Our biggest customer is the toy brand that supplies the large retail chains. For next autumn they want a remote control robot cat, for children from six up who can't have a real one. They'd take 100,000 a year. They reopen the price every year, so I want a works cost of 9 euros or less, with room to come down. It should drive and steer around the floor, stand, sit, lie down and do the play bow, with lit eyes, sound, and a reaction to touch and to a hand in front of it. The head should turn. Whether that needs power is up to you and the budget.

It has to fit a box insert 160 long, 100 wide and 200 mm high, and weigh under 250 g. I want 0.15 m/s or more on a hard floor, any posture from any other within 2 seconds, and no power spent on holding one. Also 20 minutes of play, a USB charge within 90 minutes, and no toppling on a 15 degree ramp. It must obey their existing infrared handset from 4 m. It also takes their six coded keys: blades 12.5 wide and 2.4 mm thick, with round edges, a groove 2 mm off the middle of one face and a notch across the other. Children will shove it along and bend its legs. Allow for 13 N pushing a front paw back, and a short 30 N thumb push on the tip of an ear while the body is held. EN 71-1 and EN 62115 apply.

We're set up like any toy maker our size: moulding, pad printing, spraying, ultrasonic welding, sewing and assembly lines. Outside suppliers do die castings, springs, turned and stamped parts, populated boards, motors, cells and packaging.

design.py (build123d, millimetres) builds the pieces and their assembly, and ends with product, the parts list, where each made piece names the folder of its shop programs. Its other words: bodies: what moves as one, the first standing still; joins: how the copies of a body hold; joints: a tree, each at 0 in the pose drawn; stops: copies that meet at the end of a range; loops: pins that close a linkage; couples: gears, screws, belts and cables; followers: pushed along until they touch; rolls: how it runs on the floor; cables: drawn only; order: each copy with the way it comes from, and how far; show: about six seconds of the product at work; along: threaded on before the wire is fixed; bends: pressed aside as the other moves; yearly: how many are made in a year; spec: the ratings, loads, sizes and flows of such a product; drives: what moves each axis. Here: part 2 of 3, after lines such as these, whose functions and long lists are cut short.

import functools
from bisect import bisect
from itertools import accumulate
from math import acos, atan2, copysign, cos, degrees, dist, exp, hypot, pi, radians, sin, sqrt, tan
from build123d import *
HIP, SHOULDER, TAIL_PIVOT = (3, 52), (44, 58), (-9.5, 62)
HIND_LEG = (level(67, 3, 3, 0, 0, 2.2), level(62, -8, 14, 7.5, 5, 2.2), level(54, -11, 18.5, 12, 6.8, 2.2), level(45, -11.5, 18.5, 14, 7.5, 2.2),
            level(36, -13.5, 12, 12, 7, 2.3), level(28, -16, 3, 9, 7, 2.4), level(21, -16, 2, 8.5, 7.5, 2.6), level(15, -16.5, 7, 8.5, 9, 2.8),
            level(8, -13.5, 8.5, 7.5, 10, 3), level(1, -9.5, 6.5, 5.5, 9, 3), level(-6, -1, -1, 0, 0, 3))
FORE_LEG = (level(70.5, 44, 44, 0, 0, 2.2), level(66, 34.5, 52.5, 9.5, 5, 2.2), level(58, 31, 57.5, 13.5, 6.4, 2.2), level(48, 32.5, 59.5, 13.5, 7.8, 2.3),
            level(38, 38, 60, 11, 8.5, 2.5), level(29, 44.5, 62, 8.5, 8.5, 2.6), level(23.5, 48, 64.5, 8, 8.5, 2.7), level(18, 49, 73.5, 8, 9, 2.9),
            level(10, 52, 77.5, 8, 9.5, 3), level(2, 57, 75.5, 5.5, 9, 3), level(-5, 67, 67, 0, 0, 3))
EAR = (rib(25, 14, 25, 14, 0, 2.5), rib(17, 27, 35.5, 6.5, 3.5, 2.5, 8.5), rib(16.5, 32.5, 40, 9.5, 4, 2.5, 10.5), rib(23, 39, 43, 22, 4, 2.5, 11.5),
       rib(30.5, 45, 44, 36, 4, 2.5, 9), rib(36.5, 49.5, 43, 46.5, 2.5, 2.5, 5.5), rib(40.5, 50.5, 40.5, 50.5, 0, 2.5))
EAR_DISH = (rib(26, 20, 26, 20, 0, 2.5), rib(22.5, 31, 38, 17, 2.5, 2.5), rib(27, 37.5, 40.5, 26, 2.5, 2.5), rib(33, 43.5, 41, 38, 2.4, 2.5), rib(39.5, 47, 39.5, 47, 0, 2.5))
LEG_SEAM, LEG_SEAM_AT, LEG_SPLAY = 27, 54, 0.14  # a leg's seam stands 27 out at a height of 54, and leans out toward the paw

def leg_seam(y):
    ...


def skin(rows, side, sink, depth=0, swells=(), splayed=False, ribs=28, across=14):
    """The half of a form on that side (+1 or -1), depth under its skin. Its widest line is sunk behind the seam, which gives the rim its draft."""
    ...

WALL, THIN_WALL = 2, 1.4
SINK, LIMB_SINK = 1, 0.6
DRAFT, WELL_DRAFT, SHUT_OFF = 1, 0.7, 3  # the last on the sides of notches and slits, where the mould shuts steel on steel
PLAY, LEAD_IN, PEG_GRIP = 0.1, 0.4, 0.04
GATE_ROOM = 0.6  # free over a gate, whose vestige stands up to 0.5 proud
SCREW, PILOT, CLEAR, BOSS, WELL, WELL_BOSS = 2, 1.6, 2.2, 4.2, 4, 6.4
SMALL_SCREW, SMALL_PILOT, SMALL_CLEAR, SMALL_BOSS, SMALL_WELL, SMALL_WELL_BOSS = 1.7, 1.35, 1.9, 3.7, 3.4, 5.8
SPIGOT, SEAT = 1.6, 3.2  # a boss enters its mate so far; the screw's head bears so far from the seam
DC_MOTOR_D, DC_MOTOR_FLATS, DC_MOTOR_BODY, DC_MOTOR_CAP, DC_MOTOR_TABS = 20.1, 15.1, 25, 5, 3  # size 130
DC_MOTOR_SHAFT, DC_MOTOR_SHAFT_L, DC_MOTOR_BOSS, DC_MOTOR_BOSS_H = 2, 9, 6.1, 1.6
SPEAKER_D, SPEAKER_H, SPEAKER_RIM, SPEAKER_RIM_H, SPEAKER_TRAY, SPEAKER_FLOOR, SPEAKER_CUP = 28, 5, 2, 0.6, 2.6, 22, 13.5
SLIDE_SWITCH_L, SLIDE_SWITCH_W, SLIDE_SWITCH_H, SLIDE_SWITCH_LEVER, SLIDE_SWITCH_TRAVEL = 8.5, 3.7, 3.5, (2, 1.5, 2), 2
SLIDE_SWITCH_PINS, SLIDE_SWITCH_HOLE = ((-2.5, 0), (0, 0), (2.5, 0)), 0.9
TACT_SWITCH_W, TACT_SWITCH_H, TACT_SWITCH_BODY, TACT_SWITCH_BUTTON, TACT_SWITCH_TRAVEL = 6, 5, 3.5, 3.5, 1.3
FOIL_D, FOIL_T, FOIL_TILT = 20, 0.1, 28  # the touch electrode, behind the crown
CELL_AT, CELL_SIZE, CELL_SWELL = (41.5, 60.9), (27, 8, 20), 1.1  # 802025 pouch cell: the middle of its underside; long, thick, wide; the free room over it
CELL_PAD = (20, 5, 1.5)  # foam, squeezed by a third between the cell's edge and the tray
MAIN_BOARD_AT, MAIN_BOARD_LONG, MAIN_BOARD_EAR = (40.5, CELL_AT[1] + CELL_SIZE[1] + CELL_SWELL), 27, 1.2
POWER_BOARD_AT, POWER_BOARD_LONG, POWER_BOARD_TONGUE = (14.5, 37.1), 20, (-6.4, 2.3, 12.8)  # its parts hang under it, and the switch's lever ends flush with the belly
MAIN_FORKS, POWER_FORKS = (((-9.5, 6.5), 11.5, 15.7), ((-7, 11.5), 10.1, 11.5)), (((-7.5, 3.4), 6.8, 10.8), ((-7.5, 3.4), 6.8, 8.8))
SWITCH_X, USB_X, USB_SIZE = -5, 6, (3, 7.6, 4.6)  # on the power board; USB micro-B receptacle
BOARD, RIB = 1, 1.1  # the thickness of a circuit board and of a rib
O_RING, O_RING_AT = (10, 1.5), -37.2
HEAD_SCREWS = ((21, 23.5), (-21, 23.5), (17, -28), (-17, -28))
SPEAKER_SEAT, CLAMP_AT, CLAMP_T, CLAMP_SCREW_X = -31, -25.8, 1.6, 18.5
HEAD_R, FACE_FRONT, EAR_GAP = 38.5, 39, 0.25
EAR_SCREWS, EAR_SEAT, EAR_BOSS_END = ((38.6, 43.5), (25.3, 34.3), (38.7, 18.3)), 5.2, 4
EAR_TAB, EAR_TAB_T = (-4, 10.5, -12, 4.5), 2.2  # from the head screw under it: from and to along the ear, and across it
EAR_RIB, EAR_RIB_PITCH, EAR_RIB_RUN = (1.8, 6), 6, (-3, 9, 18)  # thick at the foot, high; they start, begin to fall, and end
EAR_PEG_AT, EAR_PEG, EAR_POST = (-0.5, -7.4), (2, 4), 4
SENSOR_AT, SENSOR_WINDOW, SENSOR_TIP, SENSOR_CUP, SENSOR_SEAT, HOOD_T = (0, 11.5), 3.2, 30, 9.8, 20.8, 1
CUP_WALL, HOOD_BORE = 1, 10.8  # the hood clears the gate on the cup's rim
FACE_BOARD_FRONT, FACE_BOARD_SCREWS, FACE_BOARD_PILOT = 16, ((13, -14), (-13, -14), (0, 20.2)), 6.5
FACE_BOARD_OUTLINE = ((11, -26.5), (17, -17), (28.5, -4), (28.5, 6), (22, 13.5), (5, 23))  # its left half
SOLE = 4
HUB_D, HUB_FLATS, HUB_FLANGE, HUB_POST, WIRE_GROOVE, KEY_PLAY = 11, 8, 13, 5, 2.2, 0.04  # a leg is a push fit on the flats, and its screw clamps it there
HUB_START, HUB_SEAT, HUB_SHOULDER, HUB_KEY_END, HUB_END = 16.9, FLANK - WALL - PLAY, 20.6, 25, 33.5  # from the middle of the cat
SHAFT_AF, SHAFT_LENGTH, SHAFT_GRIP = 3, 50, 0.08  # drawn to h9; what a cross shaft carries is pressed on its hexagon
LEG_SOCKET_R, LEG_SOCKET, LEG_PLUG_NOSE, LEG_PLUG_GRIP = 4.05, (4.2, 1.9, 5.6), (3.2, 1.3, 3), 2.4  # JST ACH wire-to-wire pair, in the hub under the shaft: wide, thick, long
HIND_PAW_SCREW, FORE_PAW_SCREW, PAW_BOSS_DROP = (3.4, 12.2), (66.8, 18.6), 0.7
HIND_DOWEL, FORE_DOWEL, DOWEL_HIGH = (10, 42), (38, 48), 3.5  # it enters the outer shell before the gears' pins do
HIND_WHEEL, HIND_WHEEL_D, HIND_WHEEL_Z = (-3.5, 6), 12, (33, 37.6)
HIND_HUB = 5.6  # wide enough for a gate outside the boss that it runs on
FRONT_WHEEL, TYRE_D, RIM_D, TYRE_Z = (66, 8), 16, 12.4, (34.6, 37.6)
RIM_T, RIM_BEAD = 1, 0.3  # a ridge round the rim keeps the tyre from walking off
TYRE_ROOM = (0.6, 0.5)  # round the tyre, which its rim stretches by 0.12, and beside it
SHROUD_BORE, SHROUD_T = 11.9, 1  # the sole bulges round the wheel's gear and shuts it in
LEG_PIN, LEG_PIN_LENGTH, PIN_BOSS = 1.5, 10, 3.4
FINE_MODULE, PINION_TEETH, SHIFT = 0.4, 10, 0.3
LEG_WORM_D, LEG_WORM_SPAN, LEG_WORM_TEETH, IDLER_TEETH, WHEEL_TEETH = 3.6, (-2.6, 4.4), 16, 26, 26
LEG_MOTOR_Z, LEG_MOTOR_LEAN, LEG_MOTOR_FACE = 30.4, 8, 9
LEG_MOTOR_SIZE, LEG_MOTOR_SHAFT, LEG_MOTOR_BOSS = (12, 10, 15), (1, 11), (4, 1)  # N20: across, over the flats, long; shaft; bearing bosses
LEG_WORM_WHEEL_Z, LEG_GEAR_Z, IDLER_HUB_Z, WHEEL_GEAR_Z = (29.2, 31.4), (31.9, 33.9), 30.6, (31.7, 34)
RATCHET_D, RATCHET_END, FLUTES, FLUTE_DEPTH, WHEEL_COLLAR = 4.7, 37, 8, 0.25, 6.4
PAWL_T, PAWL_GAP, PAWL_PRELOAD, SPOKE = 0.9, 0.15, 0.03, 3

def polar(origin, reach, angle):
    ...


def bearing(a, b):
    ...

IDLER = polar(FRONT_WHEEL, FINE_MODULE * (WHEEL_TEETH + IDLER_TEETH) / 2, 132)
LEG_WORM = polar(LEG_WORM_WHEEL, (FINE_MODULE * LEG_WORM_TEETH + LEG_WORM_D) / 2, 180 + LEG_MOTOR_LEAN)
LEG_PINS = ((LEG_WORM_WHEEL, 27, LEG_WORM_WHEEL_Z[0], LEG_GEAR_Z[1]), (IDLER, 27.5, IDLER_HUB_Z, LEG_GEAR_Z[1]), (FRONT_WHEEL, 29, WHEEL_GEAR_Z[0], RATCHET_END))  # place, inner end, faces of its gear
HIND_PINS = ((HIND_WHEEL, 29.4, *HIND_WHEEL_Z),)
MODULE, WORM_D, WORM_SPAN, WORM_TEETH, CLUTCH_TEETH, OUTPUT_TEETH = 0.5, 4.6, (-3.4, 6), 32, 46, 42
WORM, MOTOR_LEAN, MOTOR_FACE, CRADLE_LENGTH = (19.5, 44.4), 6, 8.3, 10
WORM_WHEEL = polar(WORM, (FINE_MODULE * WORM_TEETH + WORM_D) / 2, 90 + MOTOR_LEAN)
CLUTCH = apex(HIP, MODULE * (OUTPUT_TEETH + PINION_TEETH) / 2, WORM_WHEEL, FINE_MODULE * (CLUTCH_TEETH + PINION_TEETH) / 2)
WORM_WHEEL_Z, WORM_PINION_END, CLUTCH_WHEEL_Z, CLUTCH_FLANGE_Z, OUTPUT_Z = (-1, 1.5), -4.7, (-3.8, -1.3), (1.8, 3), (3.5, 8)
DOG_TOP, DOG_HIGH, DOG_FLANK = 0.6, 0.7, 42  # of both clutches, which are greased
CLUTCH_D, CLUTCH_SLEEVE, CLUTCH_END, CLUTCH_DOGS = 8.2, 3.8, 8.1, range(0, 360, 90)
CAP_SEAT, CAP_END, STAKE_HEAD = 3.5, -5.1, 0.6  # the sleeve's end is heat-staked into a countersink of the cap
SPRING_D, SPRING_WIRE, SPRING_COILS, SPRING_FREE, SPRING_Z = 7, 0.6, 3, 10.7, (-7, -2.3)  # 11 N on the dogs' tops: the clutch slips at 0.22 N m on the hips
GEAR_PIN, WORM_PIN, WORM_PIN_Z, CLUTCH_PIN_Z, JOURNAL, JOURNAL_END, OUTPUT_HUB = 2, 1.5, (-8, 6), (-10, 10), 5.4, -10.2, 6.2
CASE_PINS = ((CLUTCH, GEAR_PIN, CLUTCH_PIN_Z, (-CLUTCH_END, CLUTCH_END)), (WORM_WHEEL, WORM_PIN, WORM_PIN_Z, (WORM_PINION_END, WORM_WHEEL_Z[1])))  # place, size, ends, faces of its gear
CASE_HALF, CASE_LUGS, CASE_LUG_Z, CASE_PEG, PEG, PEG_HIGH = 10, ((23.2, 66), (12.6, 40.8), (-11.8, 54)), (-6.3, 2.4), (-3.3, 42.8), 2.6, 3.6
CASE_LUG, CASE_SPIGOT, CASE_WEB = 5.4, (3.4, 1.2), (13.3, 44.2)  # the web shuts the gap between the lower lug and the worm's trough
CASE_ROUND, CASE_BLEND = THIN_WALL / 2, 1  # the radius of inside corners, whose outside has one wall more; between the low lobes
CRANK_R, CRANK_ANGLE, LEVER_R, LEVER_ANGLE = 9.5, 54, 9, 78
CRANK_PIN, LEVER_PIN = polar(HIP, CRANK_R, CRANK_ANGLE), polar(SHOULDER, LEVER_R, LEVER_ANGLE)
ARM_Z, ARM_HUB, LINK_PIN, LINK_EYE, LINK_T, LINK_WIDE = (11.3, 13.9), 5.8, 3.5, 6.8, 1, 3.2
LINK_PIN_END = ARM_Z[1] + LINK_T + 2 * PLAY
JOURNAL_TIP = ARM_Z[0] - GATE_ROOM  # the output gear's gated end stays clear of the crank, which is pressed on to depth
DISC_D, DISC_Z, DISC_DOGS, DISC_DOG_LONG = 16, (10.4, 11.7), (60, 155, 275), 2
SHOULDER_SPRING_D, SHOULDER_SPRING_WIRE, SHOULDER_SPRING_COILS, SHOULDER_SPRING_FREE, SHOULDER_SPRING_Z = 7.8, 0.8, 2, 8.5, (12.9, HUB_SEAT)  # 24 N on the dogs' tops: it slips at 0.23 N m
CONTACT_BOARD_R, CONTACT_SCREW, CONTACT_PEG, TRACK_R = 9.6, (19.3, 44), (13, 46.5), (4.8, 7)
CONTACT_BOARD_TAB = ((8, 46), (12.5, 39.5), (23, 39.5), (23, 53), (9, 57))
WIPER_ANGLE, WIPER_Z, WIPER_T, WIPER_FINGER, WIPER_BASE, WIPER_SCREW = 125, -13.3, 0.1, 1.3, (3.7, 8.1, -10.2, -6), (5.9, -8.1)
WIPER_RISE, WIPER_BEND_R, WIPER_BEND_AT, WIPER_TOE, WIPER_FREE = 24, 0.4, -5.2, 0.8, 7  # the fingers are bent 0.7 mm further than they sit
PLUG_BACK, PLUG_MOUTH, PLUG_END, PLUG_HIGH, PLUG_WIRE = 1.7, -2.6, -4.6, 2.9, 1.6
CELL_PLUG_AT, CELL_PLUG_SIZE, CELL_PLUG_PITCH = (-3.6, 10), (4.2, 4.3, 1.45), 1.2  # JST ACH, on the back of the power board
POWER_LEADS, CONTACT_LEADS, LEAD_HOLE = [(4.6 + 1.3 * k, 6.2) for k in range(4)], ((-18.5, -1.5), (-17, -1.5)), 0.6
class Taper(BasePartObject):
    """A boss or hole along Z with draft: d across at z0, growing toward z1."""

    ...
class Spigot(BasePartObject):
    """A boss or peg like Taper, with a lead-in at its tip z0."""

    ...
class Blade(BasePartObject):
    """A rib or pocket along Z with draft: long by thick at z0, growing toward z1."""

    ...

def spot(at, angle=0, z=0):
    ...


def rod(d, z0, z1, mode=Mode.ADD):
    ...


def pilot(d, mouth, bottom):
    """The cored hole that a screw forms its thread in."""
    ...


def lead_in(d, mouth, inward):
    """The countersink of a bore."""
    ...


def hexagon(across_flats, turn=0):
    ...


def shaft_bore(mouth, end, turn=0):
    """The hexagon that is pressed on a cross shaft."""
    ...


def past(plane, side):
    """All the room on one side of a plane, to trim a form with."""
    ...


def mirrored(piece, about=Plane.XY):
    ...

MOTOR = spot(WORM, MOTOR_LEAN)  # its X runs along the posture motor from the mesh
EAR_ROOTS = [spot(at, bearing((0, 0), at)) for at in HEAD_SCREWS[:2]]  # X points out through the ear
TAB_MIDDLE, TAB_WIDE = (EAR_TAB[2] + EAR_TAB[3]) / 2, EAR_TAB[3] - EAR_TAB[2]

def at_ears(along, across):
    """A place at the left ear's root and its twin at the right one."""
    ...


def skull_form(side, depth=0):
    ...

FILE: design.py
def make_sensor_hood():
    """Black, and clamped between face and board: it keeps the beams in the eyes' clear lenses from the receiver"""
    roof = SENSOR_SEAT + PLAY
    with BuildPart() as hood:
        Taper(HOOD_BORE + 2 * HOOD_T, FACE_BOARD_FRONT, roof + HOOD_T, -DRAFT)
        Taper(HOOD_BORE, FACE_BOARD_FRONT, roof, -DRAFT, Mode.SUBTRACT)
        rod(SENSOR_WINDOW + 0.5, roof, roof + HOOD_T, Mode.SUBTRACT)
    return hood.part


def make_speaker_clamp():
    with BuildPart() as clamp:
        with BuildSketch(Plane.XY.offset(CLAMP_AT)):
            SlotCenterToCenter(2 * CLAMP_SCREW_X, 7)
            Circle(SPEAKER_CUP / 2 + 1.5)
            with GridLocations(2 * CLAMP_SCREW_X, 0, 2, 1):
                Circle(CLEAR / 2, mode=Mode.SUBTRACT)
        extrude(amount=CLAMP_T)
        with GridLocations(SPEAKER_D - 2.4, 0, 2, 1):  # feet on the speaker's rim
            Blade(RIB, 4.5, SPEAKER_SEAT + SPEAKER_RIM_H + 0.5, CLAMP_AT)
        rod(SPEAKER_CUP + 2.4, CLAMP_AT, CLAMP_AT - 0.8)
        rod(SPEAKER_CUP + 0.4, CLAMP_AT, CLAMP_AT - 0.8, Mode.SUBTRACT)
    return clamp.part


def head_envelope():
    return Pos(0, 0, SINK / 2) * Solid.make_sphere(HEAD_R + EAR_GAP, Plane.XY.rotated((0, 0, 180)))


@functools.cache
def make_ear_back_left():
    with BuildPart() as room:
        add(skin(EAR, -1, LIMB_SINK, THIN_WALL, ribs=22))
        with Locations(*EAR_SCREWS):
            Taper(SMALL_WELL_BOSS, 1 - EAR_BOSS_END, -14, mode=Mode.SUBTRACT)
    with BuildPart() as back:
        add(skin(EAR, -1, LIMB_SINK, ribs=22))
        add(past(Plane.XY, 1), mode=Mode.SUBTRACT)
        add(room.part, mode=Mode.SUBTRACT)
        add(head_envelope(), mode=Mode.SUBTRACT)
        with Locations(*EAR_SCREWS):
            Taper(SMALL_WELL, -EAR_SEAT, -14, WELL_DRAFT, Mode.SUBTRACT)
            rod(SMALL_CLEAR, 0, -EAR_SEAT - 1, Mode.SUBTRACT)
            Taper(SMALL_BOSS + 2 * PLAY, -EAR_BOSS_END, 0, mode=Mode.SUBTRACT)
    return back.part


def ear_ribs():
    """Two ribs behind an ear's root, in its frame, which run out toward the tip."""
    (thick, high), (start, knee, end) = EAR_RIB, EAR_RIB_RUN
    with BuildPart() as ribs:
        with BuildSketch():
            with Locations(((start + end) / 2, EAR_PEG_AT[1])), GridLocations(0, EAR_RIB_PITCH, 1, 2):
                SlotOverall(end - start, thick)
        extrude(amount=-high, taper=DRAFT)
        split(bisect_by=Plane((knee, 0, -high), z_dir=(1 - high, 0, end - knee)), keep=Keep.TOP)
    return ribs.part


@functools.cache
def make_ear_front_left():
    with BuildPart() as front:
        add(skin(EAR, 1, LIMB_SINK, ribs=22))
        add(past(Plane.XY, -1), mode=Mode.SUBTRACT)
        add(Pos(0, 0, 3.6) * skin(EAR_DISH, -1, LIMB_SINK, ribs=18), mode=Mode.SUBTRACT)
        Taper(2 * (HEAD_R + EAR_GAP), -1, 6, draft=1, mode=Mode.SUBTRACT)
        with BuildSketch():  # the root: a ribbed tab that is pegged to the back of the head, and clamped by the face
            with Locations(at_ears((EAR_TAB[0] + EAR_TAB[1]) / 2, TAB_MIDDLE)[0]):
                RectangleRounded(EAR_TAB[1] - EAR_TAB[0], TAB_WIDE, 1)
            with Locations(HEAD_SCREWS[0]):
                Circle(BOSS / 2 + 2 * PLAY, mode=Mode.SUBTRACT)
        extrude(amount=EAR_TAB_T)
        add(EAR_ROOTS[0] * ear_ribs())
        with Locations(at_ears(*EAR_PEG_AT)[0]):
            Spigot(EAR_PEG[0], -EAR_PEG[1], 0, 0)
        with Locations(*EAR_SCREWS):
            Spigot(SMALL_BOSS, -EAR_BOSS_END, 0)
            rod(SMALL_PILOT, -EAR_BOSS_END, 0.5, Mode.SUBTRACT)
    return front.part


def make_ear_back_right():
    return mirrored(make_ear_back_left(), Plane.YZ)


def make_ear_front_right():
    return mirrored(make_ear_front_left(), Plane.YZ)


# ---------------------------------------------------------------- legs

LEG_PARTING = Plane((0, LEG_SEAM_AT, LEG_SEAM), x_dir=(1, 0, 0), z_dir=(0, LEG_SPLAY, 1))
LEG_MOTOR = spot(LEG_WORM, 90 + LEG_MOTOR_LEAN)  # its X runs up the wheel motor from the mesh
LEGS = {"hind": (HIND_LEG, HIP, HIND_PAW_SCREW, HIND_DOWEL, HIND_PINS), "fore": (FORE_LEG, SHOULDER, FORE_PAW_SCREW, FORE_DOWEL, LEG_PINS)}


@functools.cache
def leg_form(leg, side, depth=0):
    """side 1 is the outer shell of a right leg. The sole rises away from the seam by one degree."""
    sole = Plane((0, SOLE + depth, leg_seam(SOLE)), z_dir=(0, 1, -side * tan(radians(1))))
    return skin(LEGS[leg][0], side, LIMB_SINK, depth, splayed=True, ribs=36).cut(past(sole, -1))


@functools.cache
def wheel_well(leg, side):
    """The room for a hind wheel, for a tyre, or in the inner shell for the wheel's gear."""
    with BuildPart() as well:
        if leg == "hind":
            with Locations((HIND_WHEEL[0], SOLE)):
                Blade(HIND_WHEEL_D + 0.8, 2 * THIN_WALL + 0.5, HIND_WHEEL_Z[side > 0] + (GATE_ROOM if side > 0 else -0.4), leg_seam(SOLE) - 2 * side, SHUT_OFF)
            if side > 0:
                chamfer(well.faces().sort_by(Axis.Z)[-1].edges().filter_by(Axis.Y), GATE_ROOM)
        else:
            with Locations(FRONT_WHEEL):
                if side > 0:
                    Spigot(TYRE_D + 2 * TYRE_ROOM[0], TYRE_Z[1] + TYRE_ROOM[1], leg_seam(SOLE) - 2, SHUT_OFF)
                else:
                    Taper(SHROUD_BORE, WHEEL_GEAR_Z[0] - 0.4, leg_seam(SOLE) + 2)
    return well.part


def gear_shroud():
    with BuildPart() as shroud:
        with Locations(FRONT_WHEEL):
            Taper(SHROUD_BORE + 2 * SHROUD_T, WHEEL_GEAR_Z[0] - 0.4 - SHROUD_T, WHEEL_GEAR_Z[1])
        split(bisect_by=Plane.XZ.offset(-SOLE - THIN_WALL / 2), keep=Keep.TOP)
    return shroud.part


def motor_cradle(side):
    """Two saddles for the wheel motor's can, and a stop at each end of it."""
    wide, flats, long = LEG_MOTOR_SIZE
    start, end = LEG_MOTOR_Z - side * 5, LEG_MOTOR_Z + side * 14
    with BuildPart() as cradle:
        for place in (3, long - 3):
            with Locations(LEG_MOTOR * Pos(LEG_MOTOR_FACE + place, 0)):
                Blade(RIB, 32, start, end)
                Blade(3, wide + PLAY, LEG_MOTOR_Z + side * (flats + PLAY) / 2, start - side, mode=Mode.SUBTRACT)
        for place, slot in ((-RIB / 2 - 0.15, LEG_MOTOR_BOSS[0] + PLAY), (long + RIB / 2 + 0.15, LEG_MOTOR_BOSS[0] + 1)):
            with Locations(LEG_MOTOR * Pos(LEG_MOTOR_FACE + place, 0)):
                Blade(RIB, 7.5 if place > 0 else 32, start, end)
                Blade(3, slot, LEG_MOTOR_Z + side * slot / 2, start - side, mode=Mode.SUBTRACT)
    return cradle.part


def hub_key(more=0):
    with BuildSketch() as key:
        Circle((HUB_D + more) / 2)
        Rectangle(HUB_FLATS + more, 2 * HUB_D, mode=Mode.INTERSECT)
    return key.sketch


@functools.cache
def leg_half(leg, side):
    _, pivot, screw, dowel_at, pins = LEGS[leg]
    far, paw, thigh = LEG_SEAM + side * 18, leg_seam(screw[1]), leg_seam(dowel_at[1])
    with BuildPart() as ribs:
        if leg == "fore":
            add(motor_cradle(side))
            if side > 0:
                with Locations(FRONT_WHEEL):  # keeps the wheel on its gear's hub
                    Taper(WHEEL_COLLAR, TYRE_Z[1] + 0.15, far)
        with Locations(pivot):
            Taper(HUB_POST + 2.4, HUB_END - SPIGOT, far) if side > 0 else Taper(HUB_D + 2.6, HUB_KEY_END, far)
        with Locations(screw):
            Taper(SMALL_BOSS, paw - SPIGOT, far) if side > 0 else Taper(SMALL_WELL_BOSS, paw - PAW_BOSS_DROP, far)
        with Locations(dowel_at):
            Taper(PEG + 2.2, thigh + LEAD_IN, far) if side > 0 else Taper(PEG - PLAY, thigh + DOWEL_HIGH, far, WELL_DRAFT)
        for at, _, *faces in pins:
            with Locations(at):
                Taper(PIN_BOSS, faces[side > 0] + side * 0.15, far)
    with BuildPart() as room:
        add(leg_form(leg, side, THIN_WALL))
        add(wheel_well(leg, side))
        add(ribs.part, mode=Mode.SUBTRACT)
    with BuildPart() as half:
        add(leg_form(leg, side))
        if side < 0:
            if leg == "fore":
                add(gear_shroud())
            with Locations(pivot):  # the pad that bears on the hub's shoulder
                Taper(HUB_D + 2.2, HUB_SHOULDER, HUB_KEY_END - 1)
        add(past(LEG_PARTING, -side), mode=Mode.SUBTRACT)
        add(room.part, mode=Mode.SUBTRACT)
        for at, start, *faces in pins:
            with Locations(at):
                rod(LEG_PIN + PLAY / 2, start - PLAY, start + LEG_PIN_LENGTH + PLAY, Mode.SUBTRACT)
                lead_in(LEG_PIN + PLAY / 2, faces[side > 0] + side * 0.15, side)
        if side > 0:
            with Locations(pivot):
                Taper(WELL, HUB_END + THIN_WALL, far, WELL_DRAFT, Mode.SUBTRACT)
                rod(CLEAR, HUB_END - 1, HUB_END + 2, Mode.SUBTRACT)
                rod(HUB_POST + 2 * PLAY, HUB_END - SPIGOT, HUB_END, Mode.SUBTRACT)
                lead_in(HUB_POST + 2 * PLAY, HUB_END - SPIGOT, 1)
            with Locations(screw):
                Spigot(SMALL_BOSS, paw - SPIGOT, paw + 1)
                rod(SMALL_PILOT, paw - SPIGOT, paw + 3, Mode.SUBTRACT)
            with Locations(dowel_at):
                rod(PEG + PLAY, thigh, thigh + 2 * DOWEL_HIGH, Mode.SUBTRACT)
                lead_in(PEG + PLAY, thigh + LEAD_IN, 1)
        else:
            extrude(Pos(*pivot, HUB_SHOULDER - 1) * hub_key(KEY_PLAY), HUB_KEY_END - HUB_SHOULDER + 1.2, dir=(0, 0, 1), mode=Mode.SUBTRACT)
            with Locations(screw):
                Taper(SMALL_WELL, paw - SEAT, far, WELL_DRAFT, Mode.SUBTRACT)
                rod(SMALL_CLEAR, paw - SEAT - 1, paw, Mode.SUBTRACT)
                rod(SMALL_BOSS + 2 * PLAY, paw - SPIGOT, paw + 1, Mode.SUBTRACT)
            with Locations(dowel_at):
                Spigot(PEG - PLAY, thigh + DOWEL_HIGH, thigh - 1, WELL_DRAFT)
    return half.part


def make_hind_outer_right():
    return leg_half("hind", 1)


def make_hind_inner_right():
    return leg_half("hind", -1)


def make_fore_outer_right():
    return leg_half("fore", 1)


def make_fore_inner_right():
    return leg_half("fore", -1)


def make_hind_outer_left():
    return mirrored(leg_half("hind", 1))


def make_hind_inner_left():
    return mirrored(leg_half("hind", -1))


def make_fore_outer_left():
    return mirrored(leg_half("fore", 1))


def make_fore_inner_left():
    return mirrored(leg_half("fore", -1))


def make_leg_hub():
    """Turns in the flank. Its flats key the leg, and the leg's screw goes into its post. A foreleg's socket lies in the pocket, with its leads in the groove"""
    wide, thick, _ = LEG_SOCKET
    with BuildPart() as hub:
        rod(HUB_FLANGE, HUB_START, HUB_SEAT)
        rod(HUB_D, HUB_START, HUB_SHOULDER)
        extrude(Pos(0, 0, HUB_SHOULDER) * hub_key(), HUB_KEY_END - HUB_SHOULDER - 0.2, dir=(0, 0, 1))
        chamfer(hub.faces().sort_by(Axis.Z)[-1].edges(), LEAD_IN)
        Spigot(HUB_POST, HUB_END, HUB_SHOULDER)
        rod(SHOULDER_SPRING_D + 0.4, HUB_START, HUB_SEAT, Mode.SUBTRACT)
        with Locations((0, thick / 2 - LEG_SOCKET_R - HUB_D / 2)):
            Blade(WIRE_GROOVE, HUB_D, HUB_START, HUB_SHOULDER, mode=Mode.SUBTRACT)
            Blade(wide, HUB_D, HUB_SHOULDER, HUB_KEY_END, mode=Mode.SUBTRACT)
        shaft_bore(HUB_SEAT, SHAFT_LENGTH / 2)
        pilot(PILOT, HUB_END, SHAFT_LENGTH / 2 + 1.2)
    return hub.part


def make_cross_shaft():
    with BuildPart() as shaft:
        extrude(hexagon(SHAFT_AF), SHAFT_LENGTH / 2, both=True)
    return shaft.part


# ---------------------------------------------------------------- gears and wheels

PRESSURE_ANGLE, BACKLASH = radians(20), 0.16  # backlash in modules, for each pair
WORM_GRIP = 0.98  # a worm's bore against its motor's shaft, whose straight knurl stands 0.06 proud and bites in; the shaft is drawn smooth


def toothed(count, module, shift=0):
    """An involute gear's outline, with a tooth on +X."""
    pitch = module * count / 2
    base, tip, root = pitch * cos(PRESSURE_ANGLE), pitch + module * (0.95 + shift), pitch - module * (1.25 - shift)
    involute = lambda angle: tan(angle) - angle
    half = lambda r: degrees((pi / 2 + 2 * shift * tan(PRESSURE_ANGLE) - BACKLASH / 2) / count + involute(PRESSURE_ANGLE) - involute(acos(min(base / r, 1))))
    low = max(base, root)
    radii, edges = (low, (2 * low + tip) / 3, tip), []
    for k in range(count):
        turn, at = k * 360 / count, lambda r, angle: Vector(polar((0, 0), r, angle))
        up, down = ([at(r, turn + way * half(r)) for r in radii] for way in (-1, 1))
        feet = [at(root, turn - half(low)), at(root, turn + half(low)), at(root, turn + 360 / count - half(low))]
        edges += [Edge.make_three_point_arc(*up), Edge.make_line(up[-1], down[-1]), Edge.make_three_point_arc(*down[::-1]), Edge.make_line(*feet[1:])]
        if root < base:
            edges += [Edge.make_line(feet[0], up[0]), Edge.make_line(down[0], feet[1])]
    return Face(Wire(edges))


def gear(count, module, z0, z1, shift=0):
    return extrude(Pos(0, 0, z0) * toothed(count, module, shift), z1 - z0, dir=(0, 0, 1))


def worm(pitch_d, module, span, bore):
    """A single-start, right-handed worm along Z, with a crest on +X at Z = 0. Its thread is thinned to run on a straight-toothed wheel."""
    lead, tip, root = pi * module, pitch_d / 2 + 0.9 * module, pitch_d / 2 - 1.15 * module
    half = lambda r: 360 * (lead / 4 - 0.06 * module - (r - pitch_d / 2) * tan(PRESSURE_ANGLE)) / lead
    radii = [tip + (root - tip) * k / 6 for k in range(7)]
    flanks = [[polar((0, 0), r, way * half(r)) for r in radii] for way in (1, -1)]
    with BuildSketch() as section:
        with BuildLine():
            ThreePointArc(flanks[1][0], (tip, 0), flanks[0][0])
            Spline(*flanks[0])
            ThreePointArc(flanks[0][-1], (-root, 0), flanks[1][-1])
            Spline(*flanks[1])
        make_face()
    turn = Solid.extrude_linear_with_rotation(section.face(), (0, 0, 0), (0, 0, lead), 360)
    with BuildPart() as screw:
        add([Pos(0, 0, k * lead) * turn for k in range(int(-span[1] // lead), int(-span[0] // lead) + 1)])
        split(bisect_by=Plane.XY.offset(-span[1]), keep=Keep.TOP)
        split(bisect_by=Plane.XY.offset(-span[0]), keep=Keep.BOTTOM)
        rod(bore * WORM_GRIP, -span[1], -span[0], Mode.SUBTRACT)  # pressed on the motor's shaft
    return screw.part


def make_worm():
    return worm(WORM_D, FINE_MODULE, WORM_SPAN, DC_MOTOR_SHAFT)


def make_leg_worm():
    return worm(LEG_WORM_D, FINE_MODULE, LEG_WORM_SPAN, LEG_MOTOR_SHAFT[0])


def make_worm_wheel():
    with BuildPart() as wheel:
        gear(WORM_TEETH, FINE_MODULE, *WORM_WHEEL_Z)
        gear(PINION_TEETH, FINE_MODULE, WORM_PINION_END, WORM_WHEEL_Z[0], SHIFT)
        rod(WORM_PIN + PLAY, WORM_PINION_END, WORM_WHEEL_Z[1], Mode.SUBTRACT)
    return wheel.part


def dogs(angles, inner, outer, z, way):
    """The ridges of a clutch, which stand up (way 1) or down from its face at z."""
    top, foot = DOG_TOP / 2, DOG_TOP / 2 + DOG_HIGH / tan(radians(DOG_FLANK))
    with BuildPart() as ridge:
        with BuildSketch(Plane.YZ.offset(inner)):
            Polygon((-foot, z), (-top, z + way * DOG_HIGH), (top, z + way * DOG_HIGH), (foot, z), align=None)
        extrude(amount=outer - inner)
    return [Rot(0, 0, angle) * ridge.part for angle in angles]


def clutch_pinion(stud=0):
    """As moulded, its sleeve ends in a stud of that length; as fitted, in a head."""
    with BuildPart() as pinion:
        gear(PINION_TEETH, MODULE, CLUTCH_FLANGE_Z[1], CLUTCH_END, SHIFT)
        rod(CLUTCH_D, *CLUTCH_FLANGE_Z)
        add(dogs(CLUTCH_DOGS, CLUTCH_SLEEVE / 2 - 0.5, CLUTCH_D / 2 - 0.22, CLUTCH_FLANGE_Z[0], -1))
        Taper(CLUTCH_SLEEVE, CAP_END, CLUTCH_FLANGE_Z[0], WELL_DRAFT)
        rod(CAP_SEAT, -CLUTCH_END - stud, CAP_END)
        if not stud:
            Taper(CAP_SEAT, STAKE_HEAD - CLUTCH_END, -CLUTCH_END, 45)
        rod(GEAR_PIN + PLAY, -CLUTCH_END - stud, CLUTCH_END, Mode.SUBTRACT)
    return pinion.part


def make_clutch_pinion():
    return clutch_pinion()


def make_clutch_wheel():
    with BuildPart() as wheel:
        gear(CLUTCH_TEETH, FINE_MODULE, *CLUTCH_WHEEL_Z, -SHIFT)
        rod(CLUTCH_D, CLUTCH_WHEEL_Z[1], CLUTCH_FLANGE_Z[0] - PLAY)
        add(dogs(CLUTCH_DOGS, CLUTCH_SLEEVE / 2 - 0.5, CLUTCH_D, CLUTCH_FLANGE_Z[0], -1), mode=Mode.SUBTRACT)
        rod(CLUTCH_SLEEVE + 3 * PLAY, CLUTCH_WHEEL_Z[0], CLUTCH_FLANGE_Z[0], Mode.SUBTRACT)
        rod(SPRING_D + 0.4, CLUTCH_WHEEL_Z[0], SPRING_Z[1], Mode.SUBTRACT)
    return wheel.part


def make_clutch_cap():
    with BuildPart() as cap:
        rod(SPRING_D + 0.6, -CLUTCH_END, SPRING_Z[0])
        rod(SPRING_D - 2 * SPRING_WIRE - 0.3, SPRING_Z[0], CAP_END)
        rod(CAP_SEAT + PLAY, -CLUTCH_END, 0, Mode.SUBTRACT)
        Taper(CAP_SEAT, STAKE_HEAD - CLUTCH_END, -CLUTCH_END, 45, Mode.SUBTRACT)
    return cap.part


def coil(d, wire, ends):
    with BuildPart() as spring:
        rod(d, 0, ends[1] - ends[0])
        rod(d - 2 * wire, 0, ends[1] - ends[0], Mode.SUBTRACT)
    return spring.part


def make_clutch_spring():
    return coil(SPRING_D, SPRING_WIRE, SPRING_Z)


def make_shoulder_spring():
    return coil(SHOULDER_SPRING_D, SHOULDER_SPRING_WIRE, SHOULDER_SPRING_Z)


def make_output_gear():
    with BuildPart() as output:
        gear(OUTPUT_TEETH, MODULE, *OUTPUT_Z, -SHIFT)
        Taper(MODULE * OUTPUT_TEETH - 4.6, OUTPUT_Z[0] + 1.8, OUTPUT_Z[1], mode=Mode.SUBTRACT)
        Taper(OUTPUT_HUB + 0.4, CLUTCH_END, OUTPUT_Z[0])
        Taper(OUTPUT_HUB, -CLUTCH_END, OUTPUT_Z[0], WELL_DRAFT)
        Spigot(JOURNAL, JOURNAL_TIP, OUTPUT_Z[0], 0)
        rod(JOURNAL, JOURNAL_END, OUTPUT_Z[0])
        Taper(3.6, OUTPUT_Z[0], JOURNAL_END, 0.5, Mode.SUBTRACT)
        shaft_bore(OUTPUT_Z[0], JOURNAL_TIP)
    return output.part


def make_leg_worm_wheel():
    with BuildPart() as wheel:
        gear(LEG_WORM_TEETH, FINE_MODULE, *LEG_WORM_WHEEL_Z)
        gear(PINION_TEETH, FINE_MODULE, LEG_WORM_WHEEL_Z[1], LEG_GEAR_Z[1], SHIFT)
        rod(LEG_PIN + PLAY, LEG_WORM_WHEEL_Z[0], LEG_GEAR_Z[1], Mode.SUBTRACT)
    return wheel.part


def make_idler():
    with BuildPart() as idler:
        gear(IDLER_TEETH, FINE_MODULE, *LEG_GEAR_Z, -SHIFT)
        rod(PIN_BOSS, IDLER_HUB_Z, LEG_GEAR_Z[0])
        rod(LEG_PIN + PLAY, IDLER_HUB_Z, LEG_GEAR_Z[1], Mode.SUBTRACT)
    return idler.part


def bead(d):
    with BuildPart() as ridge:
        for way in (1, -1):
            Taper(d, sum(TYRE_Z) / 2 + way * 2 * RIM_BEAD, sum(TYRE_Z) / 2, degrees(atan2(1, 2)))
    return ridge.part


def flute(way):
    """The vee of a flute, or of the tooth that lies in it, on +Y (way 1) or -Y."""
    with BuildSketch() as vee:
        high = FLUTE_DEPTH + PAWL_GAP + PAWL_T / 4
        Polygon((0, 0), (high, way * high), (-high, way * high), align=None)
    return vee.sketch

def make_wheel_gear():
    with BuildPart() as wheel:
        gear(WHEEL_TEETH, FINE_MODULE, *WHEEL_GEAR_Z, SHIFT)
        rod(WHEEL_COLLAR, WHEEL_GEAR_Z[1], TYRE_Z[0])
        Spigot(RATCHET_D, RATCHET_END, TYRE_Z[0], 0)
        with BuildSketch(Plane.XY.offset(TYRE_Z[0])):
            with PolarLocations(0, FLUTES), Locations((0, RATCHET_D / 2 - FLUTE_DEPTH)):
                add(flute(1))
        extrude(amount=RATCHET_END - TYRE_Z[0], mode=Mode.SUBTRACT)
        rod(LEG_PIN + PLAY, WHEEL_GEAR_Z[0], RATCHET_END, Mode.SUBTRACT)
    return wheel.part


def make_drive_wheel():
    """Two spokes bear on the gear's hub. Both pawls spring from one side of the rim, so that it slips alike either way."""
    with BuildPart() as wheel:
        rod(RIM_D, *TYRE_Z)
        chamfer(wheel.faces().sort_by(Axis.Z)[-1].edges(), 0.3)
        add(bead(RIM_D))
        with BuildSketch(Plane.XY.offset(TYRE_Z[0])):
            Circle(RIM_D / 2 - RIM_T)
            Rectangle(RIM_D, SPOKE, mode=Mode.SUBTRACT)
            Circle((RATCHET_D + PLAY) / 2)
            for way in (1, -1):
                with Locations((PAWL_T, way * (RATCHET_D / 2 + PAWL_GAP + PAWL_T / 2))):
                    Rectangle(RIM_D, PAWL_T, align=(Align.MAX, Align.CENTER), mode=Mode.SUBTRACT)
                with Locations((0, way * (RATCHET_D / 2 - FLUTE_DEPTH - PAWL_PRELOAD))):
                    add(flute(way), mode=Mode.SUBTRACT)
        extrude(amount=TYRE_Z[1] - TYRE_Z[0], mode=Mode.SUBTRACT)
    return wheel.part


def make_tyre():  # stretched onto the rim
    with BuildPart() as tyre:
        rod(TYRE_D, *TYRE_Z)
        fillet(tyre.edges().filter_by(GeomType.CIRCLE), 0.7)
        rod(RIM_D - 0.3, *TYRE_Z, Mode.SUBTRACT)
        add(bead(RIM_D - 0.3), mode=Mode.SUBTRACT)
    return tyre.part


def make_hind_wheel():
    z0, z1 = HIND_WHEEL_Z
    with BuildPart() as wheel:
        for end in HIND_WHEEL_Z:
            Taper(HIND_WHEEL_D - 0.1, end, (z0 + z1) / 2, draft=degrees(atan2(0.05, (z1 - z0) / 2)))
        fillet([face.edge() for face in wheel.faces().filter_by(Axis.Z)], 0.8)
        for end, way in ((z0, 1), (z1, -1)):  # cored from both sides
            Taper(HIND_WHEEL_D - 3.2, end + way * 1.7, end, mode=Mode.SUBTRACT)
        rod(HIND_HUB, z0, z1)
        rod(LEG_PIN + PLAY, z0, z1, Mode.SUBTRACT)
    return wheel.part


# ---------------------------------------------------------------- gearbox and linkage

def case_tier(side, more, deep, *lobes):
    """One lobe round a gear, or two of one depth: place and radius of each."""
    with BuildPart() as tier:
        with BuildSketch() as outline:
            for (at, reach), (other, _) in zip(lobes, lobes[::-1]):
                with Locations(spot(at, bearing(at, other if other != at else HIP))):
                    Circle(reach + more + (deep + more) * tan(radians(DRAFT)))
            if len(lobes) > 1:
                fillet(outline.vertices(), CASE_ROUND + THIN_WALL - more)
        extrude(amount=deep + more, dir=(0, 0, side), taper=DRAFT)
        fillet(tier.faces().sort_by(Axis.Z)[-(side > 0)].edges(), CASE_ROUND + more)
    return tier.part


def off_seam(edges):
    return [edge for edge in edges if abs((edge @ 0.5).Z) > 0.01]


def case_trough(side, more, start, end, wide, deep, bore=0):
    """The room along the motor's axis for the worm or, with a bore, for the can. It is rounded but for its rear end, where the can's is open and leans."""
    with BuildPart() as trough:
        with Locations(((start + end) / 2, 0)):
            Blade(end - start, wide + 2 * more, side * (deep + more), 0)
            if bore:
                Cylinder(bore / 2 + more, 2 * (end - start), rotation=(0, 90, 0), mode=Mode.INTERSECT)
        fillet([edge for edge in off_seam(trough.edges()) if (edge @ 0.5).X < end - 1], CASE_ROUND + more)
        if bore:
            split(bisect_by=Plane((end, 0, 0), z_dir=(1, 0, side * tan(radians(SHUT_OFF)))), keep=Keep.BOTTOM)
    return MOTOR * trough.part


def case_form(side, more=0):
    """The room for the gears in one half of the gearbox, a lobe for each, grown by so much. Outside, the lobes are blended into each other."""
    radius = lambda teeth, module, shift=0: module * (teeth / 2 + 1 + shift) + 0.3
    clutch_wheel, worm_wheel, low = (CLUTCH, radius(CLUTCH_TEETH, FINE_MODULE, -SHIFT)), (WORM_WHEEL, radius(WORM_TEETH, FINE_MODULE)), CASE_LUG_Z[side > 0] * side - THIN_WALL
    lobes = [case_trough(side, more, MOTOR_FACE - more, MOTOR_FACE + CRADLE_LENGTH, DC_MOTOR_FLATS, DC_MOTOR_D / 2 + 2, DC_MOTOR_D + PLAY),
             case_tier(side, more, 2, worm_wheel) if side > 0 else case_tier(side, more, low, clutch_wheel, worm_wheel),
             case_trough(side, more, WORM_SPAN[0] - GATE_ROOM - PLAY - more, MOTOR_FACE - THIN_WALL + 2 * more, WORM_D + 2, WORM_D / 2 + 1),
             *([case_tier(side, more, low, clutch_wheel)] if side > 0 else []),
             case_tier(side, more, CASE_HALF - THIN_WALL, (HIP, radius(OUTPUT_TEETH, MODULE, -SHIFT)), (CLUTCH, CLUTCH_D / 2 + 0.4))]
    with BuildPart() as form:
        add(lobes[0])
        for lobe in lobes[1:]:
            add(lobe)
            if more:
                fillet(off_seam(form.edges(Select.NEW)), CASE_ROUND if lobe is lobes[-1] else CASE_BLEND)
    return form.part


@functools.cache
def case_room(side):
    with BuildPart() as room:
        add(case_form(side))
        with Locations(MOTOR * Pos(MOTOR_FACE - 0.5, 0)):
            Cylinder(DC_MOTOR_BOSS / 2 + 0.05, 3, rotation=(0, 90, 0))
        with Locations(HIP):  # thrust rings, and the pins' seats in them
            rod(OUTPUT_HUB + 1.8, side * (CLUTCH_END + PLAY), side * CASE_HALF, Mode.SUBTRACT)
        for at, d, ends, faces in CASE_PINS:
            face = faces[side > 0] + side * PLAY
            with Locations(at):
                rod(BOSS, face, side * CASE_HALF, Mode.SUBTRACT)
                rod(d + PLAY / 2, 0, ends[side > 0] + side * PLAY)
                Taper(d + PLAY / 2, face + side * LEAD_IN, face, 45)
    return room.part


def case_half(side):
    """side 1 is the right half, under the screws' heads."""
    with BuildPart() as half:
        add(case_form(side, THIN_WALL))
        with BuildSketch():
            for at, toward in zip(CASE_LUGS, (CLUTCH, HIP, HIP)):
                with Locations(spot(at, bearing(at, toward)) * Pos(1.5, 0)):
                    SlotCenterToCenter(3, CASE_LUG)
        extrude(amount=CASE_LUG_Z[side > 0], taper=DRAFT)
        with Locations(CASE_WEB):
            rod(3, 0, side * THIN_WALL)
        for at, _, ends, _ in CASE_PINS:
            with Locations(at):
                Taper(BOSS, ends[side > 0] + side * 1.1, side * 0.5)
        with Locations(CASE_PEG):
            Spigot(PEG - 0.05, side * (CASE_HALF + PEG_HIGH), side * (CASE_HALF - THIN_WALL), WELL_DRAFT)
        if side < 0:  # the seat of the contact board
            with Locations(CONTACT_SCREW):
                Taper(SMALL_BOSS, -CASE_HALF, -1)
                rod(SMALL_PILOT, -CASE_HALF, 4.7 - CASE_HALF, Mode.SUBTRACT)
            with Locations(CONTACT_PEG):
                rod(1.8, THIN_WALL - CASE_HALF, -CASE_HALF - BOARD)
        add(case_room(side), mode=Mode.SUBTRACT)
        with Locations(HIP):
            rod(JOURNAL + 2 * PLAY, 0, side * CASE_HALF, Mode.SUBTRACT)
        wide, high = CASE_SPIGOT
        with Locations(*CASE_LUGS):
            if side > 0:
                rod(CLEAR, 0, CASE_LUG_Z[1], Mode.SUBTRACT)
                rod(wide + PLAY, 0, high, Mode.SUBTRACT)
            else:
                Spigot(wide, high, 0, 0)
                pilot(PILOT, high, CASE_LUG_Z[0])
    return half.part


def make_gearbox_right():
    return case_half(1)


def make_gearbox_left():
    return case_half(-1)


def arm(reach, angle, z0):
    """An arm with a pin for the link. A flanged screw in the pin keeps the link on."""
    with BuildPart() as plate:
        with BuildSketch(Plane.XY.offset(z0)):
            with Locations(spot(polar((0, 0), reach / 2, angle), angle)):
                SlotCenterToCenter(reach, LINK_EYE)
        extrude(amount=ARM_Z[1] - z0)
        with Locations(polar((0, 0), reach, angle)):
            rod(LINK_PIN, ARM_Z[1], LINK_PIN_END)
            pilot(SMALL_PILOT, LINK_PIN_END, z0)
    return plate.part


def make_crank():
    with BuildPart() as crank:
        add(arm(CRANK_R, CRANK_ANGLE, ARM_Z[0]))
        Taper(ARM_HUB, HUB_SEAT, ARM_Z[1])
        shaft_bore(ARM_Z[0], HUB_SEAT)
    return crank.part


def disc_dogs(more=0):
    outer = DISC_D / 2 - 0.15
    return dogs([LEVER_ANGLE + angle for angle in DISC_DOGS], outer - DISC_DOG_LONG - more, outer + more, DISC_Z[1], 1)


def make_dog_disc():
    """Pressed on the shoulder shaft; lever and spring ride on its sleeve."""
    with BuildPart() as disc:
        rod(DISC_D, *DISC_Z)
        add(disc_dogs())
        Taper(ARM_HUB, HUB_SEAT, DISC_Z[1], WELL_DRAFT)
        shaft_bore(DISC_Z[0], HUB_SEAT)
    return disc.part


def make_lever():
    under = DISC_Z[1] + PLAY
    with BuildPart() as lever:
        rod(DISC_D, under, ARM_Z[1])
        add(arm(LEVER_R, LEVER_ANGLE, under))
        add(disc_dogs(0.2), mode=Mode.SUBTRACT)
        rod(ARM_HUB + 0.35, under, ARM_Z[1], Mode.SUBTRACT)
        rod(SHOULDER_SPRING_D + 0.4, SHOULDER_SPRING_Z[0], ARM_Z[1], Mode.SUBTRACT)
    return lever.part


def make_link():
    long = dist(CRANK_PIN, LEVER_PIN)
    with BuildPart() as link:
        with BuildSketch() as outline:
            Rectangle(LINK_WIDE, long, align=(Align.CENTER, Align.MIN))
            with Locations((0, 0), (0, long)):
                Circle(LINK_EYE / 2)
            fillet([v for v in outline.vertices() if abs(abs(v.X) - LINK_WIDE / 2) < 0.01], 1.5)
            with Locations((0, 0), (0, long)):
                Circle((LINK_PIN + PLAY) / 2, mode=Mode.SUBTRACT)
        extrude(amount=LINK_T)
    return link.part


def make_wiper_carrier():
    """The wiper lies on Z = 0, against a fence, and points to +Y."""
    x0, x1, y0, y1 = WIPER_BASE
    with BuildPart() as carrier:
        with BuildSketch() as plate:
            Polygon((0, 2.5), (-2.5, -1), (x0 - 0.5, y0 - 1.1), (x1, y0 - 1.1), (x1, y1 + 1), align=None)
            fillet(plate.vertices(), 1)
        extrude(amount=-1.5)
        for end in (-HUB_SEAT, JOURNAL_END):
            Taper(ARM_HUB - 0.1, end - WIPER_Z, 0)
        with Locations(((x0 + x1) / 2 - 0.3, y0 - 0.55)):
            Blade(2.4, 1, 0.7, 0)
        with Locations(WIPER_SCREW):
            Taper(SMALL_BOSS, -4, 0)
            rod(SMALL_PILOT, -4, 0, Mode.SUBTRACT)
        shaft_bore(JOURNAL_END - WIPER_Z, -HUB_SEAT - WIPER_Z, -WIPER_ANGLE)
    return carrier.part


def wiper_run():
    """The straight between a finger's two bends that brings its crest a little into the board."""
    rise, mid = radians(WIPER_RISE), WIPER_BEND_R + WIPER_T / 2
    return (-CASE_HALF - BOARD - WIPER_Z + 0.04 - WIPER_T - 2 * mid * (1 - cos(rise))) / sin(rise)


def make_wiper():
    x0, x1, y0, y1 = WIPER_BASE
    mid = WIPER_BEND_R + WIPER_T / 2
    with BuildPart() as wiper:
        with BuildSketch() as base:
            with Locations(((x0 + x1) / 2, (y0 + y1) / 2)):
                Rectangle(x1 - x0, y1 - y0)
            with Locations(WIPER_SCREW):
                Circle(SMALL_CLEAR / 2, mode=Mode.SUBTRACT)
        extrude(amount=WIPER_T)
        for track in TRACK_R:
            with BuildSketch(Plane.YZ.offset(track)):
                with BuildLine():
                    flat = Line((y1, WIPER_T / 2), (WIPER_BEND_AT, WIPER_T / 2))
                    up = JernArc(flat @ 1, flat % 1, mid, WIPER_RISE)
                    run = Line(up @ 1, up @ 1 + (up % 1) * wiper_run())
                    crest = JernArc(run @ 1, run % 1, mid, -2 * WIPER_RISE)
                    Line(crest @ 1, crest @ 1 + (crest % 1) * WIPER_TOE)
                trace(line_width=WIPER_T)
            extrude(amount=WIPER_FINGER / 2, both=True)
    return wiper.part


# ---------------------------------------------------------------- circuit boards

def main_board_outline():
    """An ear between the left forks keeps it from sliding."""
    x, ((rear, front), _, left), (*_, right) = MAIN_BOARD_LONG / 2, *MAIN_FORKS
    x0, x1 = rear + RIB / 2 + 0.35, front - RIB / 2 - 0.35
    return [(x, 1 - right), (x, right - 2), (front + 1.5, left), (x1, left), (x1, left + MAIN_BOARD_EAR), (x0, left + MAIN_BOARD_EAR), (x0, left), (-x, left), (-x, -right), (x - 1, -right)]


def power_board_outline():
    """The tongue between the right forks carries the cell's plug."""
    x, (x0, x1, tip), ((rear, front), _, left), (*_, right) = POWER_BOARD_LONG / 2, POWER_BOARD_TONGUE, *POWER_FORKS
    return [(x, right - 1.5), (x - 1.5, right), (x1, right), (x1, tip), (x0, tip), (x0, right), (-x, right), (-x, -right), (rear - 1, -left), (front + 1.5, -left), (x, 1.5 - right)]


def face_board_outline():
    return [*FACE_BOARD_OUTLINE, *((-x, y) for x, y in FACE_BOARD_OUTLINE[::-1])]


def on_contact_board(at):
    """The contact board is seen from the cat's left, with its origin on the hip shaft."""
    return (HIP[0] - at[0], at[1] - HIP[1])


def board(outline, holes=(), disc=0):
    with BuildPart() as laminate:
        with BuildSketch() as shape:
            Polygon(*outline, align=None)
            if disc:
                Circle(disc)
            fillet([corner for corner in shape.vertices() if corner.X != disc], 0.5)
            for at, d in holes:
                with Locations(at):
                    Circle(d / 2, mode=Mode.SUBTRACT)
        extrude(amount=BOARD, dir=(0, 0, 1))
    return laminate.part


def make_main_board():
    return board(main_board_outline())


def make_power_board():
    return board(power_board_outline(), [((SWITCH_X + x, y), SLIDE_SWITCH_HOLE) for x, y in SLIDE_SWITCH_PINS] + [(at, LEAD_HOLE) for at in POWER_LEADS])


def make_face_board():
    return board(face_board_outline(), [(at, CLEAR) for at in FACE_BOARD_SCREWS])


def make_contact_board():
    holes = [((0, 0), ARM_HUB + 0.6), *((on_contact_board(at), SMALL_CLEAR) for at in (CONTACT_SCREW, CONTACT_PEG)), *((at, LEAD_HOLE) for at in CONTACT_LEADS)]
    return board([on_contact_board(at) for at in CONTACT_BOARD_TAB[::-1]], holes, CONTACT_BOARD_R)


# ---------------------------------------------------------------- bought parts

def can(d, flats, z0, z1):
    with BuildSketch(Plane.XY.offset(z0)) as outline:
        Circle(d / 2)
        Rectangle(d + 1, flats, mode=Mode.INTERSECT)
    return extrude(outline.sketch, z1 - z0, dir=(0, 0, 1))


def make_posture_motor():
    with BuildPart() as motor:
        add(can(DC_MOTOR_D, DC_MOTOR_FLATS, DC_MOTOR_CAP - DC_MOTOR_BODY, 0))
        fillet(motor.faces().sort_by(Axis.Z)[-1].edges(), 0.9)
        add(can(DC_MOTOR_D - 1, DC_MOTOR_FLATS - 1, -DC_MOTOR_BODY, DC_MOTOR_CAP - DC_MOTOR_BODY))
        rod(DC_MOTOR_BOSS, -DC_MOTOR_BODY - DC_MOTOR_TABS / 2, DC_MOTOR_BOSS_H)
        rod(DC_MOTOR_SHAFT + 0.04, -DC_MOTOR_BOSS_H - 1, DC_MOTOR_BOSS_H, Mode.SUBTRACT)
        with GridLocations(0.66 * DC_MOTOR_D, 0, 2, 1):  # terminals
            Blade(0.4, 2, -DC_MOTOR_BODY, -DC_MOTOR_BODY - DC_MOTOR_TABS, draft=0)
    return motor.part


def motor_shaft(d, long, inside):
    with BuildPart() as shaft:
        rod(d, -inside, long)
        chamfer(shaft.edges().group_by(Axis.Z)[-1], d / 10)
    return shaft.part


def make_posture_motor_shaft():
    return motor_shaft(DC_MOTOR_SHAFT, DC_MOTOR_SHAFT_L, DC_MOTOR_BOSS_H + 0.9)


def make_wheel_motor():
    (wide, flats, long), (boss, high) = LEG_MOTOR_SIZE, LEG_MOTOR_BOSS
    with BuildPart() as motor:
        add(can(wide, flats, -long, 0))
        fillet(motor.faces().sort_by(Axis.Z)[-1].edges(), 0.5)
        rod(boss, -long - high, high)
        rod(LEG_MOTOR_SHAFT[0] + 0.04, -2.6, high, Mode.SUBTRACT)
        with GridLocations(wide - 2.6, 0, 2, 1):  # terminals
            Blade(0.3, 1.5, -long, -long - 1.5, draft=0)
    return motor.part


def make_wheel_motor_shaft():
    return motor_shaft(*LEG_MOTOR_SHAFT, 2.5)


def make_speaker():
    """Its rim lies on Z = 0 and it sounds toward +Z: gasket, pressed basket, magnet cup and solder pads."""
    mouth, floor, rim_back = SPEAKER_D / 2 - SPEAKER_RIM, SPEAKER_FLOOR / 2, -SPEAKER_RIM_H - 0.5
    with BuildPart() as speaker:
        with BuildSketch(Plane.XZ):
            with BuildLine():
                Polyline((SPEAKER_CUP * 0.36, -SPEAKER_TRAY + 0.85), (mouth - 1, -SPEAKER_RIM_H), (mouth, -SPEAKER_RIM_H), (mouth, 0), (SPEAKER_D / 2, 0), (SPEAKER_D / 2, rim_back),
                         (mouth - 0.3, rim_back), (floor + 0.4, -SPEAKER_TRAY - 0.5), (SPEAKER_CUP / 2, -SPEAKER_TRAY - 0.5), (SPEAKER_CUP / 2, -SPEAKER_H), (0, -SPEAKER_H), (0, -SPEAKER_RIM_H))
                RadiusArc((0, -SPEAKER_RIM_H), (SPEAKER_CUP * 0.36, -SPEAKER_TRAY + 0.85), 11)
            make_face()
        revolve(axis=Axis.Z)
        with Locations((0, -(SPEAKER_FLOOR + SPEAKER_CUP) / 4 - 0.3)):
            Blade(5, 2.6, -SPEAKER_TRAY, -SPEAKER_TRAY - 1.2, draft=0)
    return speaker.part


def make_power_switch():
    with BuildPart() as body:
        Blade(SLIDE_SWITCH_L - 0.4, SLIDE_SWITCH_W - 0.4, 0, SLIDE_SWITCH_H, draft=0)
        Blade(SLIDE_SWITCH_L, SLIDE_SWITCH_W, 0.8, SLIDE_SWITCH_H, draft=0)
        Blade(SLIDE_SWITCH_LEVER[0] + SLIDE_SWITCH_TRAVEL + 0.2, SLIDE_SWITCH_LEVER[1] + 0.2, SLIDE_SWITCH_H - 1, SLIDE_SWITCH_H, draft=0, mode=Mode.SUBTRACT)
        with Locations(*SLIDE_SWITCH_PINS):  # cropped after soldering
            Blade(0.6, 0.4, 0, -BOARD - 0.8, draft=0)
    return body.part


def make_power_switch_lever():
    long, wide, high = SLIDE_SWITCH_LEVER
    with BuildPart() as lever:
        with Locations((-SLIDE_SWITCH_TRAVEL / 2, 0)):
            Blade(long, wide, SLIDE_SWITCH_H - 0.95, SLIDE_SWITCH_H + high, draft=0)
    return lever.part


def make_nose_switch():
    with BuildPart() as body:
        Blade(TACT_SWITCH_W, TACT_SWITCH_W, 0, TACT_SWITCH_BODY, draft=0)
        rod(TACT_SWITCH_BUTTON + 0.2, TACT_SWITCH_BODY - 0.8 - TACT_SWITCH_TRAVEL, TACT_SWITCH_BODY, Mode.SUBTRACT)
        with GridLocations(0, 4.5, 1, 2):  # terminals
            Blade(TACT_SWITCH_W + 3, 0.7, 0, 0.3, draft=0)
    return body.part


def make_nose_switch_button():
    with BuildPart() as button:
        rod(TACT_SWITCH_BUTTON, TACT_SWITCH_BODY - 0.8, TACT_SWITCH_H)
        chamfer(button.faces().sort_by(Axis.Z)[-1].edges(), 0.15)
    return button.part


def make_charging_socket():
    """USB micro-B, upright: its mouth is 6.9 x 1.85."""
    thick, wide, high = USB_SIZE
    with BuildPart() as socket:
        Blade(thick, wide, 0, high, draft=0)
        fillet(socket.edges().filter_by(Axis.Z), 0.6)
        with BuildSketch(Plane.XY.offset(high)) as mouth:
            Rectangle(1.85, 6.9)
            chamfer(mouth.vertices().group_by(Axis.X)[0], 0.7)
            with Locations((0.35, 0)):
                Rectangle(0.6, 5, mode=Mode.SUBTRACT)
        extrude(amount=-3.5, mode=Mode.SUBTRACT)
    return socket.part


def plug(ways):
    """A JST SH side-entry header, 1 mm pitch, with its keyed plug in it."""
    with BuildPart() as pair:
        with Locations((0, PLUG_BACK)):
            Box(ways + 2, PLUG_BACK - PLUG_MOUTH, PLUG_HIGH, align=(Align.CENTER, Align.MAX, Align.MIN))
        with Locations((0, PLUG_MOUTH, PLUG_WIRE)):
            Box(ways + 1, PLUG_MOUTH - PLUG_END, 2.2, align=(Align.CENTER, Align.MAX, Align.CENTER))
        with Locations((0, PLUG_END, PLUG_WIRE)), GridLocations(1, 0, ways, 1):
            Box(0.85, 1, 0.85, mode=Mode.SUBTRACT)
    return pair.part


def make_cell_plug():
    """A JST ACH header, 1.2 mm pitch, with its keyed plug in it. The wires leave toward -Y."""
    wide, long, high = CELL_PLUG_SIZE
    with BuildPart() as pair:
        Blade(wide, long, 0, high, draft=0)
        with Locations((0, -long / 2, high / 2)), GridLocations(CELL_PLUG_PITCH, 0, 2, 1):
            Box(0.9, 1, 0.9, mode=Mode.SUBTRACT)
    return pair.part


def lead_holes(z):
    with Locations((0, -LEG_SOCKET_R, z)), GridLocations(CELL_PLUG_PITCH, 0, 2, 1):
        Box(0.9, 0.9, 1, mode=Mode.SUBTRACT)


def make_leg_socket():
    """Drawn where it lies in the hub, like its plug."""
    wide, thick, long = LEG_SOCKET
    with BuildPart() as socket:
        with Locations((0, -LEG_SOCKET_R)):
            Blade(wide, thick, HUB_SHOULDER, HUB_SHOULDER + long, draft=0)
            Blade(*LEG_PLUG_NOSE[:2], HUB_SHOULDER + long - LEG_PLUG_NOSE[2], HUB_SHOULDER + long, draft=0, mode=Mode.SUBTRACT)
        lead_holes(HUB_SHOULDER)
    return socket.part


def make_leg_plug():
    wide, thick, long = LEG_SOCKET
    joint = HUB_SHOULDER + long
    with BuildPart() as leg_plug:
        with Locations((0, -LEG_SOCKET_R)):
            Blade(wide, thick, joint, joint + LEG_PLUG_GRIP, draft=0)
            Blade(LEG_PLUG_NOSE[0] + PEG_GRIP, LEG_PLUG_NOSE[1], joint - LEG_PLUG_NOSE[2], joint, draft=0)  # its friction lock
        lead_holes(joint + LEG_PLUG_GRIP)
    return leg_plug.part


def make_cell():
    """Its protection board lies under tape at the -X end, where the leads leave."""
    with BuildPart() as cell:
        Box(*CELL_SIZE, align=(Align.CENTER, Align.MIN, Align.CENTER))
        fillet(cell.edges().filter_by(Axis.X), 2)
    return cell.part


def make_cell_pad():
    with BuildPart() as pad:
        Box(*CELL_PAD, align=(Align.CENTER, Align.CENTER, Align.MIN))
    return pad.part


def make_touch_foil():
    with BuildPart() as foil:
        with Locations(Rot(-90 - FOIL_TILT, 0, 0)):
            rod(FOIL_D, 20, HEAD_R)
        add(skull_form(-1, WALL + 0.02), mode=Mode.INTERSECT)
        add(skull_form(-1, WALL + 0.02 + FOIL_T), mode=Mode.SUBTRACT)
    return foil.part


def tapping_screw(d, long, head=None, high=None):
    """A pan-head screw for plastics, with a cross recess."""
    head, high = head or round(1.9 * d, 1), high or 0.83 * d
    with BuildPart() as screw:
        with BuildSketch(Plane.XZ):
            Polygon((0, -long), (d / 10, -long), (d / 2, 0.8 * d - long), (d / 2, 0), (head / 2, 0), (head / 2, 0.58 * high), (0.65 * d, high), (0, high), align=None)
        revolve(axis=Axis.Z)
        with PolarLocations(0, 2, angular_range=180):
            Blade(0.6 * d, 0.2 * d, high / 2, high, draft=8, mode=Mode.SUBTRACT)
    return screw.part


def dowel(d, long):
    with BuildPart() as pin:
        rod(d, 0, long)
        chamfer(pin.edges().filter_by(GeomType.CIRCLE), d / 10)
    return pin.part


def make_neck_ring():
    with BuildPart() as ring:
        Torus((O_RING[0] + O_RING[1]) / 2, O_RING[1] / 2)
    return ring.part


# ---------------------------------------------------------------- where the pieces stand

def meshing(driver, teeth, turn, at, count):
    """The turn of a gear at that place which puts its gap on the driver's tooth."""
    toward = bearing(driver, at)
    return (toward + 180 + ((toward - turn) * teeth - 180) / count) % (360 / count)


def threading(wheel, teeth, turn, worm_at):
    """The turn of a worm which puts its thread in the wheel's gap."""
    return ((bearing(wheel, worm_at) - turn) * teeth - 180) % 360


CLUTCH_TURN = meshing(HIP, OUTPUT_TEETH, 0, CLUTCH, PINION_TEETH)
WORM_WHEEL_TURN = meshing(CLUTCH, CLUTCH_TEETH, CLUTCH_TURN, WORM_WHEEL, PINION_TEETH)
IDLER_TURN = meshing(FRONT_WHEEL, WHEEL_TEETH, 0, IDLER, IDLER_TEETH)
